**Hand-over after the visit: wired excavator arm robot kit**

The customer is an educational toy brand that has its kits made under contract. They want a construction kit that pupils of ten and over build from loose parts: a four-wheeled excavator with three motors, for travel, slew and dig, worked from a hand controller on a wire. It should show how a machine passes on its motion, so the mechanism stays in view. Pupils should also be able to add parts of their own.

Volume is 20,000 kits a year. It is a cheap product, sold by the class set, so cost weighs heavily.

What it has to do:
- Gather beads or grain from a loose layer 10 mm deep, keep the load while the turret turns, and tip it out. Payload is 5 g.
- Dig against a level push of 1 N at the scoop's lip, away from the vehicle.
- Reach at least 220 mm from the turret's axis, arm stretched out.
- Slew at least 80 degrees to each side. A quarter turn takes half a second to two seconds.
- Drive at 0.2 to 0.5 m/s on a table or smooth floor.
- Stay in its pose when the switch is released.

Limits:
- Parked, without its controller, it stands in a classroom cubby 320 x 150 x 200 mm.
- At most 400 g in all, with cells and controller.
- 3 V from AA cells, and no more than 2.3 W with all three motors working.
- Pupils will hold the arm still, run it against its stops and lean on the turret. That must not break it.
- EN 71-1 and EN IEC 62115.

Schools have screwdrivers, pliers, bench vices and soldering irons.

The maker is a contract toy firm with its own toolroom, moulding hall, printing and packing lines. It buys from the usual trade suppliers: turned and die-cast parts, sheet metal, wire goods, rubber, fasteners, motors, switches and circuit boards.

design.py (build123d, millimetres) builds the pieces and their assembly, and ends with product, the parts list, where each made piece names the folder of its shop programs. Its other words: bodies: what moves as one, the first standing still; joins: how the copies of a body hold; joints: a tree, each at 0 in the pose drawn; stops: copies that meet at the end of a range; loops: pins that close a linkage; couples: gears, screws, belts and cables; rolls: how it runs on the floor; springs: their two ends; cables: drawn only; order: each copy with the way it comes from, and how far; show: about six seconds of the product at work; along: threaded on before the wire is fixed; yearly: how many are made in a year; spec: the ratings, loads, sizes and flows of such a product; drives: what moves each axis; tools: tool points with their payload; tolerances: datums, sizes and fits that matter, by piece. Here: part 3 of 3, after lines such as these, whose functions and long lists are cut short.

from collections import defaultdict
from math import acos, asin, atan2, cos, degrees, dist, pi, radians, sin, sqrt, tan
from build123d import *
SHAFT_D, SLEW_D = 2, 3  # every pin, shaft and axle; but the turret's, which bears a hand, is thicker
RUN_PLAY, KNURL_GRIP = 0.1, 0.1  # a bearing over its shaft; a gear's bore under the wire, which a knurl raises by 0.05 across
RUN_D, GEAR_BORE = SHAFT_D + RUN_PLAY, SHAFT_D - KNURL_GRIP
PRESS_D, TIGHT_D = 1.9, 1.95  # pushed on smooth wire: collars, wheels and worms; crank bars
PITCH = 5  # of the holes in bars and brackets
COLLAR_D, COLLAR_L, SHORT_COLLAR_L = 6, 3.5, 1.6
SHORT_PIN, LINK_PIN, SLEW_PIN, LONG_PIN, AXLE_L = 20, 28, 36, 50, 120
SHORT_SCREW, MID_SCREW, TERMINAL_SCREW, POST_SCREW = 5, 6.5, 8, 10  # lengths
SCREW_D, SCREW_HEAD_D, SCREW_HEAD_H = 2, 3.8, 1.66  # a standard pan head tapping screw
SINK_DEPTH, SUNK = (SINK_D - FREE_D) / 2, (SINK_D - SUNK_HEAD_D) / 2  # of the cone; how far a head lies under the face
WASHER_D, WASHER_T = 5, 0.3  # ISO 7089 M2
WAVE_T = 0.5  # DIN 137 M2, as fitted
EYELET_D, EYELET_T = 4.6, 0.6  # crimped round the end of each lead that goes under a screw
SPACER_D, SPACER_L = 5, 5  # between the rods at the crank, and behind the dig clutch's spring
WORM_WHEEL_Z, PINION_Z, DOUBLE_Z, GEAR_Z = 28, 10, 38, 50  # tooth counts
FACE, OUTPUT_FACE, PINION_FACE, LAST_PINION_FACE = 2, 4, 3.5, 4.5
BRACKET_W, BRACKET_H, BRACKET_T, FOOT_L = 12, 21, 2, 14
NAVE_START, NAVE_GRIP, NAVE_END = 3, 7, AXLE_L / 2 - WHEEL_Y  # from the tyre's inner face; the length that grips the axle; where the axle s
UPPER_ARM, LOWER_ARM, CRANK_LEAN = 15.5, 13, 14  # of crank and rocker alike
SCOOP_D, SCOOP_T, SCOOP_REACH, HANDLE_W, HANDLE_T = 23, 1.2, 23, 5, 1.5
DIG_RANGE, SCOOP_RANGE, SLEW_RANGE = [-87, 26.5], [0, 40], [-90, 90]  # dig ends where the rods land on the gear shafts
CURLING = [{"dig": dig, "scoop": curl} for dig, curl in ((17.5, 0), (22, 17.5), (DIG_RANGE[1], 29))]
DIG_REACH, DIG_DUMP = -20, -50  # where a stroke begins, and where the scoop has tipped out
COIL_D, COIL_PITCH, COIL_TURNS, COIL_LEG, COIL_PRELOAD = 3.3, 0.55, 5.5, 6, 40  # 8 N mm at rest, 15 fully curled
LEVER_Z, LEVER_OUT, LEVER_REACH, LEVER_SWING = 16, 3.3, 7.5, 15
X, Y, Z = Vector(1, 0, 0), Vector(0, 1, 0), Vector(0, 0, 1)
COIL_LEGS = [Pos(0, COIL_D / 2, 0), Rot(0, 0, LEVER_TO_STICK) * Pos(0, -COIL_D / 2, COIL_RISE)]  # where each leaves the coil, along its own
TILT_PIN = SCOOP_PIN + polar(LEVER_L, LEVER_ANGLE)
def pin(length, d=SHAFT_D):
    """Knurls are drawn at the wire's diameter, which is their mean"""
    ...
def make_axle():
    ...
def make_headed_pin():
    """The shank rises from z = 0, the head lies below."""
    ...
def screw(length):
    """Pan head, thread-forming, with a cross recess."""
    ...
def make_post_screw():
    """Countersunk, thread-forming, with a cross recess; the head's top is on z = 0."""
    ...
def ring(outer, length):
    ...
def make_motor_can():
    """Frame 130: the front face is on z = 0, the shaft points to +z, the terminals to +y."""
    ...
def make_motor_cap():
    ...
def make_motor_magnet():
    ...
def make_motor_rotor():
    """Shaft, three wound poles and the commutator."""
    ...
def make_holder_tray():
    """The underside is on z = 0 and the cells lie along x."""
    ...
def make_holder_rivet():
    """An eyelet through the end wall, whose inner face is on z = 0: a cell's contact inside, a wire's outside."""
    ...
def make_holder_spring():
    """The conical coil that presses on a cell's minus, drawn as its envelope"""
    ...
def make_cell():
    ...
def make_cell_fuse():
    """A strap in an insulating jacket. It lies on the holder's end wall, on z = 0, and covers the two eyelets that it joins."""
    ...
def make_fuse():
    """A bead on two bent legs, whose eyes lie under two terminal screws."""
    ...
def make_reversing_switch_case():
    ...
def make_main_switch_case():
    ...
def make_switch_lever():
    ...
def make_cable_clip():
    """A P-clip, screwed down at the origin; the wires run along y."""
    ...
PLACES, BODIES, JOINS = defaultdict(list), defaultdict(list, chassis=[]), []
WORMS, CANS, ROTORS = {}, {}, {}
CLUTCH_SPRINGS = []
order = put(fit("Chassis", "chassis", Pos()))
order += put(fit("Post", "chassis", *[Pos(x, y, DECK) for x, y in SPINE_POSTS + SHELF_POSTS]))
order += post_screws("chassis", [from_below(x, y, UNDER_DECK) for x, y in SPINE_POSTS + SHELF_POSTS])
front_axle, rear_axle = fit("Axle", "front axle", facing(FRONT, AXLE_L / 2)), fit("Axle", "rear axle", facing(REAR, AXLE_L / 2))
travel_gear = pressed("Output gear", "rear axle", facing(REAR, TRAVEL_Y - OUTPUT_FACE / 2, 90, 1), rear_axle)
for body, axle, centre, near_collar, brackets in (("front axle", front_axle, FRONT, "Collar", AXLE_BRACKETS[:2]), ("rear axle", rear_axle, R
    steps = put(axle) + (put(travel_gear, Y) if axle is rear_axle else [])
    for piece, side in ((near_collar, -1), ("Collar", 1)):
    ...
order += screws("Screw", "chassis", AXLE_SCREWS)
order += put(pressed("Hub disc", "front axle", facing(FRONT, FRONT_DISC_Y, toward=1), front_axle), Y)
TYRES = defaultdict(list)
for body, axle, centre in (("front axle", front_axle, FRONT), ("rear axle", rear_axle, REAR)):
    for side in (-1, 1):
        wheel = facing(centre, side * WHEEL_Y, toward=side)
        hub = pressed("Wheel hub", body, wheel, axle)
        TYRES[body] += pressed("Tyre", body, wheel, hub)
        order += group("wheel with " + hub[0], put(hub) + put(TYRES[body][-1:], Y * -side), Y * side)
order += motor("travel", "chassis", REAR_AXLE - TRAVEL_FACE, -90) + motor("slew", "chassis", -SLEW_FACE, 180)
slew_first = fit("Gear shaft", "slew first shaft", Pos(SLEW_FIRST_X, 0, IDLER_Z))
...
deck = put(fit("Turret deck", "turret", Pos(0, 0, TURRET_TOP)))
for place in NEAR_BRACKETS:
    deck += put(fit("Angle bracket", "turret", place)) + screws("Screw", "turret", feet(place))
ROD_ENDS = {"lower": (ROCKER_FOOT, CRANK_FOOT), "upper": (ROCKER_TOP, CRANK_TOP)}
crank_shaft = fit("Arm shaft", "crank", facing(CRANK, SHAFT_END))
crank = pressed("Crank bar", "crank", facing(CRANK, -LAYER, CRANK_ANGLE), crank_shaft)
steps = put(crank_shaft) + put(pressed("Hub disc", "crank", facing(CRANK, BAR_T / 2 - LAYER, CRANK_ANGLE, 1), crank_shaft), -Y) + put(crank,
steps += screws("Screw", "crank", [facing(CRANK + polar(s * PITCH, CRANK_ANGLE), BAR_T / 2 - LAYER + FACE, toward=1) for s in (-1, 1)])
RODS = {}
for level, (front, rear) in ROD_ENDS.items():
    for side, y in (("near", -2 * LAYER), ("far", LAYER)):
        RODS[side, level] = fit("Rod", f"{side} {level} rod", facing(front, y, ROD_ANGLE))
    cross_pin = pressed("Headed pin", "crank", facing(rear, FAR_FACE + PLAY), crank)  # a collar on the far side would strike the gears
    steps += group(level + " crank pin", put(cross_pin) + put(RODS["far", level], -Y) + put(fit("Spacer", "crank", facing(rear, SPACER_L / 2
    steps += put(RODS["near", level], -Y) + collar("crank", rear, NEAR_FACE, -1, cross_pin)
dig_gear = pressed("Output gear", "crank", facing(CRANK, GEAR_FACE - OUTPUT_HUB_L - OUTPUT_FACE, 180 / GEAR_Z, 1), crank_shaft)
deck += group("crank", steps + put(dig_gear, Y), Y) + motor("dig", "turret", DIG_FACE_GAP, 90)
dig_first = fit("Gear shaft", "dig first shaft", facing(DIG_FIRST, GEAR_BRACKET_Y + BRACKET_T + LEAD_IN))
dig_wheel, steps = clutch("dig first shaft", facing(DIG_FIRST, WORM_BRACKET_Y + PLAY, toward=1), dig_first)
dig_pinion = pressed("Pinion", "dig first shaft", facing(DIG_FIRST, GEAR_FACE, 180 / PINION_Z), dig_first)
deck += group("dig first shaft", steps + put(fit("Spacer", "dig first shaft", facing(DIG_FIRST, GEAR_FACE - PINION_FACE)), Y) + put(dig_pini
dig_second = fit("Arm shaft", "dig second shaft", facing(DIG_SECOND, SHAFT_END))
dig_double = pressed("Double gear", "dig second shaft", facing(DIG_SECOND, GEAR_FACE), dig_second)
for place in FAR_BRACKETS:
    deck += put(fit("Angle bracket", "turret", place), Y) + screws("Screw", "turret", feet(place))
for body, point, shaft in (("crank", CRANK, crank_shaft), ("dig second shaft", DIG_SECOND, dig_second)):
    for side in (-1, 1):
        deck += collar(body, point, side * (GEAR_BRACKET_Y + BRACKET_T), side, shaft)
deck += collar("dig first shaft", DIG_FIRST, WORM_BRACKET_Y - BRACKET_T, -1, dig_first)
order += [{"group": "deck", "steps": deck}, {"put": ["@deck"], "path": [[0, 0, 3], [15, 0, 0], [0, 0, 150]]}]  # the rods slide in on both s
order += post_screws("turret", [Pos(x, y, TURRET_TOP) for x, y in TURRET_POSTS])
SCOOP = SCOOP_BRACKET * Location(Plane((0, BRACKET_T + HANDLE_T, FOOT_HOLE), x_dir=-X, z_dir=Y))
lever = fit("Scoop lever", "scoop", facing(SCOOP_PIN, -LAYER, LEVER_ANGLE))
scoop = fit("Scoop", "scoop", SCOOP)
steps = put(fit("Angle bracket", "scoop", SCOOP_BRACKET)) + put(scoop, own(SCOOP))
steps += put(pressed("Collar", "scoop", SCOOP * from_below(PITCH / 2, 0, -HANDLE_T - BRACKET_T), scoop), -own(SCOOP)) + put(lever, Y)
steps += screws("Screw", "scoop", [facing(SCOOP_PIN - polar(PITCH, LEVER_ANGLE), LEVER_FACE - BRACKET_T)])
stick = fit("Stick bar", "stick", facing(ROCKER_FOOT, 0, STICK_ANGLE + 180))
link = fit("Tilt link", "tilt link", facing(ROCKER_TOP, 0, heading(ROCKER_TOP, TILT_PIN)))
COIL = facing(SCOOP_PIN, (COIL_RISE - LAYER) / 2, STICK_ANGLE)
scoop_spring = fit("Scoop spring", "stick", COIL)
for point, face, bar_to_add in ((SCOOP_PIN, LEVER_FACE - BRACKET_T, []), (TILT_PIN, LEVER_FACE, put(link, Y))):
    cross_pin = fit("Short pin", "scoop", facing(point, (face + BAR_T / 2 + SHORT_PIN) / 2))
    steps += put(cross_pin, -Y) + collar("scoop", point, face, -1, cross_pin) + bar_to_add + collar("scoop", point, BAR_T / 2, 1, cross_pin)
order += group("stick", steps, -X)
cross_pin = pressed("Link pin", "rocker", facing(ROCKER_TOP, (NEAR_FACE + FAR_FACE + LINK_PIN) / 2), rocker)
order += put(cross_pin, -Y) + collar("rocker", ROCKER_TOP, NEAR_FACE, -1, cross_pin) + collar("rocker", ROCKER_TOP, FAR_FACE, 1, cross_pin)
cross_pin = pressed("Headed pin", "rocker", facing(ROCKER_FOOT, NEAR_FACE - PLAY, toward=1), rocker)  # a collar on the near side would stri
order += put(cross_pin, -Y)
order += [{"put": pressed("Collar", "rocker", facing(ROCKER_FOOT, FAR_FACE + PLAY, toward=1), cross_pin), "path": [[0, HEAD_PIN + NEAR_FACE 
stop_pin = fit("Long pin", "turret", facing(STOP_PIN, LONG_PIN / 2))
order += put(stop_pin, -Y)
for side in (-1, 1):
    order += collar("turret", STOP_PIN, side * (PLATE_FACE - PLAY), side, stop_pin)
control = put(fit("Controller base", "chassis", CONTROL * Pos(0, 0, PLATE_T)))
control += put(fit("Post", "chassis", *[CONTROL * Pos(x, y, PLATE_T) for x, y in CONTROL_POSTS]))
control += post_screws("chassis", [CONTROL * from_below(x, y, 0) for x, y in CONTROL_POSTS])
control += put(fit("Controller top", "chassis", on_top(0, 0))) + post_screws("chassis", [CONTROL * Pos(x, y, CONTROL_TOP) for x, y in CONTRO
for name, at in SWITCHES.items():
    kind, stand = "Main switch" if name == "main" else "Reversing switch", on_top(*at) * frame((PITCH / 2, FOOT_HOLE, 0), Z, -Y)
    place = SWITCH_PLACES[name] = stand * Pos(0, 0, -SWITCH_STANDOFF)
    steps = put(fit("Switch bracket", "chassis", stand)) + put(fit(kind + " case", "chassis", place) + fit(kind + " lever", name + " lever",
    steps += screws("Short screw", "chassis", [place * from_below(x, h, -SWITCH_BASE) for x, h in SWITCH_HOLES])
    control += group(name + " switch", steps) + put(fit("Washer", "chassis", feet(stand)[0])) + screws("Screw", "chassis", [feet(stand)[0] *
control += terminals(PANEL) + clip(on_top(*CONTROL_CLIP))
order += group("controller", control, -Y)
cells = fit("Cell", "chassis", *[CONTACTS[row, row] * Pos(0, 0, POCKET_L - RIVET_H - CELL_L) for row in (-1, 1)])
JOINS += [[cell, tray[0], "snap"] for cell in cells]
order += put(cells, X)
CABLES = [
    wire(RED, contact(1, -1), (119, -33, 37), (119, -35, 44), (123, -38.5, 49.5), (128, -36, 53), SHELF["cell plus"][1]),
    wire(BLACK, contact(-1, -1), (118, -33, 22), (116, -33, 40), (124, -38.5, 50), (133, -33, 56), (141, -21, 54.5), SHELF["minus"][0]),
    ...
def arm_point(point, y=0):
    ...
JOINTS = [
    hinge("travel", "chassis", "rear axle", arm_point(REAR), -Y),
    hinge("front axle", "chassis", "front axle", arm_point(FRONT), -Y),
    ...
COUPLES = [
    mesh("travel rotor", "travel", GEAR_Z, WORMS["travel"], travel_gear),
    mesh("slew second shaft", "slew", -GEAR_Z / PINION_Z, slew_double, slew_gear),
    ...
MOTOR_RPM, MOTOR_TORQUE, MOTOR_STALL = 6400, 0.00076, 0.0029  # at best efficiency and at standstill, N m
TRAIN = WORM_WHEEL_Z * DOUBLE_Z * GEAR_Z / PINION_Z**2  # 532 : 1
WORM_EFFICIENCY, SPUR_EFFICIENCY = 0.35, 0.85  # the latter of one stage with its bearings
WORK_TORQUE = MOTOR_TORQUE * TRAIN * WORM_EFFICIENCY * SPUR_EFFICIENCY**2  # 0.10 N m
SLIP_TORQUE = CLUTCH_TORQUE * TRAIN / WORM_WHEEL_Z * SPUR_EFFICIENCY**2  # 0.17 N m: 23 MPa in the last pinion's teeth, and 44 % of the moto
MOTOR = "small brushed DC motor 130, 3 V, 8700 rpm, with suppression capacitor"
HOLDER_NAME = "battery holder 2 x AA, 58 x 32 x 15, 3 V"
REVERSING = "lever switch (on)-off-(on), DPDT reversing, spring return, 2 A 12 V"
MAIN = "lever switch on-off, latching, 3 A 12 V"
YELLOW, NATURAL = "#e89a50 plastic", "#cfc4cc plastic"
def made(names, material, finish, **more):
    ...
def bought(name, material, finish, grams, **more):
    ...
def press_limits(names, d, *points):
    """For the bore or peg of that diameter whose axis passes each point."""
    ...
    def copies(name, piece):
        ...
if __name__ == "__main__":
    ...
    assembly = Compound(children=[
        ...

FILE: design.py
        *copies("Long pin", pin(LONG_PIN)),  # Long pin
        *copies("Axle", make_axle()),  # Axle
        *copies("Headed pin", make_headed_pin()),  # Headed pin
        *copies("Short screw", screw(SHORT_SCREW)),  # Short screw
        *copies("Screw", screw(MID_SCREW)),  # Screw
        *copies("Terminal screw", screw(TERMINAL_SCREW)),  # Terminal screw
        *copies("Post screw", make_post_screw()),  # Post screw
        *copies("Washer", ring(WASHER_D, WASHER_T)),  # Washer
        *copies("Wave washer", ring(WASHER_D, WAVE_T)),  # Wave washer
        *copies("Lead eyelet", ring(EYELET_D, EYELET_T)),  # Lead eyelet
        *copies("Spacer", ring(SPACER_D, SPACER_L)),  # Spacer
        *copies("Motor can", make_motor_can()),  # Motor can
        *copies("Motor cap", make_motor_cap()),  # Motor cap
        *copies("Motor magnet", make_motor_magnet()),  # Motor magnet
        *copies("Motor rotor", make_motor_rotor()),  # Motor rotor
        *copies("Holder tray", make_holder_tray()),  # Holder tray
        *copies("Holder rivet", make_holder_rivet()),  # Holder rivet
        *copies("Holder spring", make_holder_spring()),  # Holder spring
        *copies("Cell", make_cell()),  # Cell
        *copies("Cell fuse", make_cell_fuse()),  # Cell fuse
        *copies("Fuse", make_fuse()),  # Fuse
        *copies("Travel fuse", make_fuse()),  # Travel fuse
        *copies("Reversing switch case", make_reversing_switch_case()),  # Reversing switch case
        *copies("Reversing switch lever", make_switch_lever()),  # Reversing switch lever
        *copies("Main switch case", make_main_switch_case()),  # Main switch case
        *copies("Main switch lever", make_switch_lever()),  # Main switch lever
        *copies("Cable clip", make_cable_clip()),  # Cable clip
    ])

product = {
    "name": "Wired excavator arm robot kit",
    "yearly": 20000,
    "pieces": {
        **made(["Chassis", "Turret floor", "Turret deck", "Shelf", "Controller base", "Controller top", "Angle bracket", "Axle bracket", "Switch bracket", "Boom bar", "Rod", "Stick bar", "Tilt link", "Scoop lever", "Spine bar", "Stop plate"], "ABS", YELLOW),
        **made(["Crank bar", "Scoop"], "PP", YELLOW),
        **made(["Post", "Worm", "Pinion", "Clutch disc", "Thrust washer"], "PA6", NATURAL),
        **made(["Worm wheel", "Double gear", "Output gear", "Slew gear", "Hub disc", "Turntable"], "acetal (POM)", NATURAL),

        **made(["Collar", "Short collar"], "LDPE", "#b82838 plastic"),
        **made(["Wheel hub"], "PP", "#ee7455 plastic"),
        **made(["Tyre"], "TPE", "black rubber"),
        **made(["Motor clamp"], "steel DC01", "nickel", flexible=True),
        **made(["Clutch spring"], "spring steel", "steel"),
        **made(["Scoop spring"], "spring steel", "steel", flexible=True),
        **made(["Gear shaft", "Arm shaft", "Slew shaft", "Axle"], "steel C45", "nickel"),
        **made(["Headed pin"], "cold-heading steel C10C", "nickel"),
        "Short pin": {"bought": f"ISO2338 {SHAFT_D}x{SHORT_PIN}"},
        "Link pin": {"bought": f"ISO2338 {SHAFT_D}x{LINK_PIN}"},
        "Long pin": {"bought": f"ISO2338 {SHAFT_D}x{LONG_PIN}"},
        "Short screw": {"bought": f"TAPPING {SCREW_D}x{SHORT_SCREW}"},
        "Screw": {"bought": f"TAPPING {SCREW_D}x{MID_SCREW}"},
        "Terminal screw": {"bought": f"TAPPING {SCREW_D}x{TERMINAL_SCREW}"},
        "Post screw": bought(f"countersunk tapping screw for plastics {SCREW_D} x {POST_SCREW}, cross recess", "steel", "zinc steel", 0.2,
                             threads=[{"male": True, "d": SCREW_D, "pitch": -0.9, "from": [0, 0, -SINK_DEPTH], "to": [0, 0, -POST_SCREW]}]),
        "Washer": {"bought": "ISO7089 M2"},
        "Wave washer": {"bought": "DIN137 M2"},
        "Lead eyelet": bought("crimp eyelet terminal M2 for 26 AWG, tinned brass", "brass", "tin", 0.06),
        "Spacer": bought("round spacer M2 x 5, bore 2.2, outside 5, nylon", "pa6", "natural white nylon", 0.09),
        "Motor can": bought(MOTOR, "steel", "zinc steel", 6),
        "Motor cap": bought(MOTOR, "pa6", "#e8b070 plastic", 1.2),
        "Motor magnet": bought(MOTOR, "ferrite", "dark grey paint", 1.9),
        "Motor rotor": bought(MOTOR, "steel", "steel", 6),
        "Holder tray": bought(HOLDER_NAME, "PP", "black plastic", 6),
        "Holder rivet": bought(HOLDER_NAME, "brass", "nickel", 0.15),
        "Holder spring": bought(HOLDER_NAME, "spring steel", "nickel", 0.3, flexible=True),
        "Cell": {"bought": "CELL AA", "grams": 23},
        "Cell fuse": bought("resettable strap fuse for cell packs, 1.1 A hold, 15 V, insulated", "tinned copper", "black plastic", 0.4),
        "Fuse": bought("resettable fuse, 0.75 A hold, 6 V, wire leads", "tinned copper", "tin", 0.3),
        "Travel fuse": bought("resettable fuse, 0.35 A hold, 6 V, wire leads", "tinned copper", "tin", 0.3),
        "Reversing switch case": bought(REVERSING, "pa6", "#35589a plastic", 1),
        "Reversing switch lever": bought(REVERSING, "acetal", "#4f8fdc plastic", 0.2),
        "Main switch case": bought(MAIN, "pa6", "#35589a plastic", 1),
        "Main switch lever": bought(MAIN, "acetal", "#4f8fdc plastic", 0.2),
        "Cable clip": bought("nylon P-clip for a 3 mm cable", "pa6", "#a9adb8 plastic", 0.15),
    },
    "tolerances": {
        **press_limits(["Pinion", "Clutch disc", "Double gear", "Output gear", "Hub disc"], GEAR_BORE, Z * FACE),
        **press_limits(["Slew gear", "Turntable"], SLEW_D - KNURL_GRIP, Z * FACE),
        **press_limits(["Worm", "Collar", "Short collar"], PRESS_D, Z * SHORT_COLLAR_L / 2),
        **press_limits(["Wheel hub"], PRESS_D, Z * (NAVE_END - NAVE_GRIP / 2)),
        **press_limits(["Crank bar"], TIGHT_D, *[X * x for x in (-LOWER_ARM, 0, UPPER_ARM)]),
        **press_limits(["Scoop"], SHAFT_D, (PITCH / 2, 0, -HANDLE_T - BRACKET_T)),
    },
    "bodies": dict(BODIES),
    "joins": JOINS,
    "joints": JOINTS,
    "loops": [
        *[{"between": [f"{side} {level} rod", "rocker"], "at": arm_point(ROD_ENDS[level][0]), "axis": list(Y)} for side, level in RODS],
        {"between": ["tilt link", "scoop"], "at": arm_point(TILT_PIN), "axis": list(Y)},
    ],
    "couples": COUPLES,
    "springs": [*CLUTCH_SPRINGS, {"copy": scoop_spring[0], **{end: [body, list((COIL * leg * Pos(COIL_LEG, 0, 0)).position)] for end, body, leg in zip(("from", "to"), ("stick", "scoop"), COIL_LEGS)}}],
    "stops": [
        {"joint": "scoop", "at": SCOOP_RANGE[0], "between": link + stick},
        {"joint": "scoop", "at": SCOOP_RANGE[1], "between": lever + stick},
        {"joint": "dig", "at": DIG_RANGE[0], "between": RODS["near", "upper"] + dig_second},
        {"joint": "dig", "at": DIG_RANGE[1], "between": RODS["near", "lower"] + crank_shaft},
        *[{"joint": "slew", "at": end, "between": turret_floor + spine} for end in SLEW_RANGE],
    ],
    "drives": [
        {"joint": "travel", "by": CANS["travel"] + ROTORS["travel"], "rated": MOTOR_TORQUE * GEAR_Z * WORM_EFFICIENCY, "peak": MOTOR_STALL * GEAR_Z * WORM_EFFICIENCY, "speed": MOTOR_RPM * 6 / GEAR_Z},
        *[{"joint": axis, "by": CANS[axis] + ROTORS[axis], "rated": round(WORK_TORQUE, 2), "peak": round(SLIP_TORQUE, 2), "speed": round(MOTOR_RPM * 6 / TRAIN)} for axis in ("slew", "dig")],
    ],
    "tools": [{"on": scoop[0], "at": list((SCOOP * Pos(SCOOP_REACH, 0, SCOOP_T - SCOOP_D / 2)).position), "payload_kg": 0.005}],
    "rolls": {"along": [-1, 0, 0], "wheels": [["front axle", TYRES["front axle"][0]], ["travel", TYRES["rear axle"][0]]], "driven_by": "travel"},
    # One rail: 3 V from two AA cells, through the 0.75 A fuse on the shelf, a core of the tether and the main switch to three reversing switches.
    # The link between the two cells is a covered 1.1 A fuse, so a short across any bare terminal is cut at its source.
    # Travel, slew and dig motors (0.25 A running, 0.9 A stalled) each have their own switch, two cores of the tether and two leads from the shelf.
    # Slew and dig slip at their clutches, at 0.40 A; travel has no clutch, but a 0.35 A fuse of its own on the shelf, in series with its motor.
    # The switches spring back to off, and the main switch cuts all three. The worms hold the load; there is no brake, encoder, sensor or board.
    "cables": CABLES,
    "order": order,  # each lead comes with its eyelet crimped on, and is soldered to its tag and laid before its screw and clip are tightened
    "show": [
        {"move": {"main lever": LEVER_SWING}, "seconds": 0.2},
        {"move": {"travel": 180, "travel lever": LEVER_SWING, "dig": DIG_REACH, "dig lever": -LEVER_SWING}, "seconds": 0.8},
        {"move": {"travel lever": 0, **CURLING[0], "dig lever": LEVER_SWING}, "seconds": 0.9},
        *[{"move": pose, "seconds": 0.15} for pose in CURLING[1:]],
        {"move": {"dig lever": 0, "slew": SLEW_RANGE[0], "slew lever": -LEVER_SWING}, "seconds": 1.4},
        *[{"move": {**pose, "slew lever": 0, "dig lever": -LEVER_SWING}, "seconds": 0.15} for pose in CURLING[1::-1]],
        {"move": {"dig": DIG_DUMP}, "seconds": 1.2},
        {"move": {"slew": 0, "dig": 0, "dig lever": 0, "travel": 0}, "seconds": 1.4},
    ],
    "spec": {
        "grams": 350,  # an estimate: vehicle 290 g, controller 60 g
        "volts": 3,
        "watts": 2.3,
        "use": "toy",
        "loads": [{"on": scoop[0], "newtons": 1, "way": [-1, 0, 0]}, *[{"joint": axis, "newton_metres": round(SLIP_TORQUE, 2)} for axis in ("slew", "dig")]],
    },
}
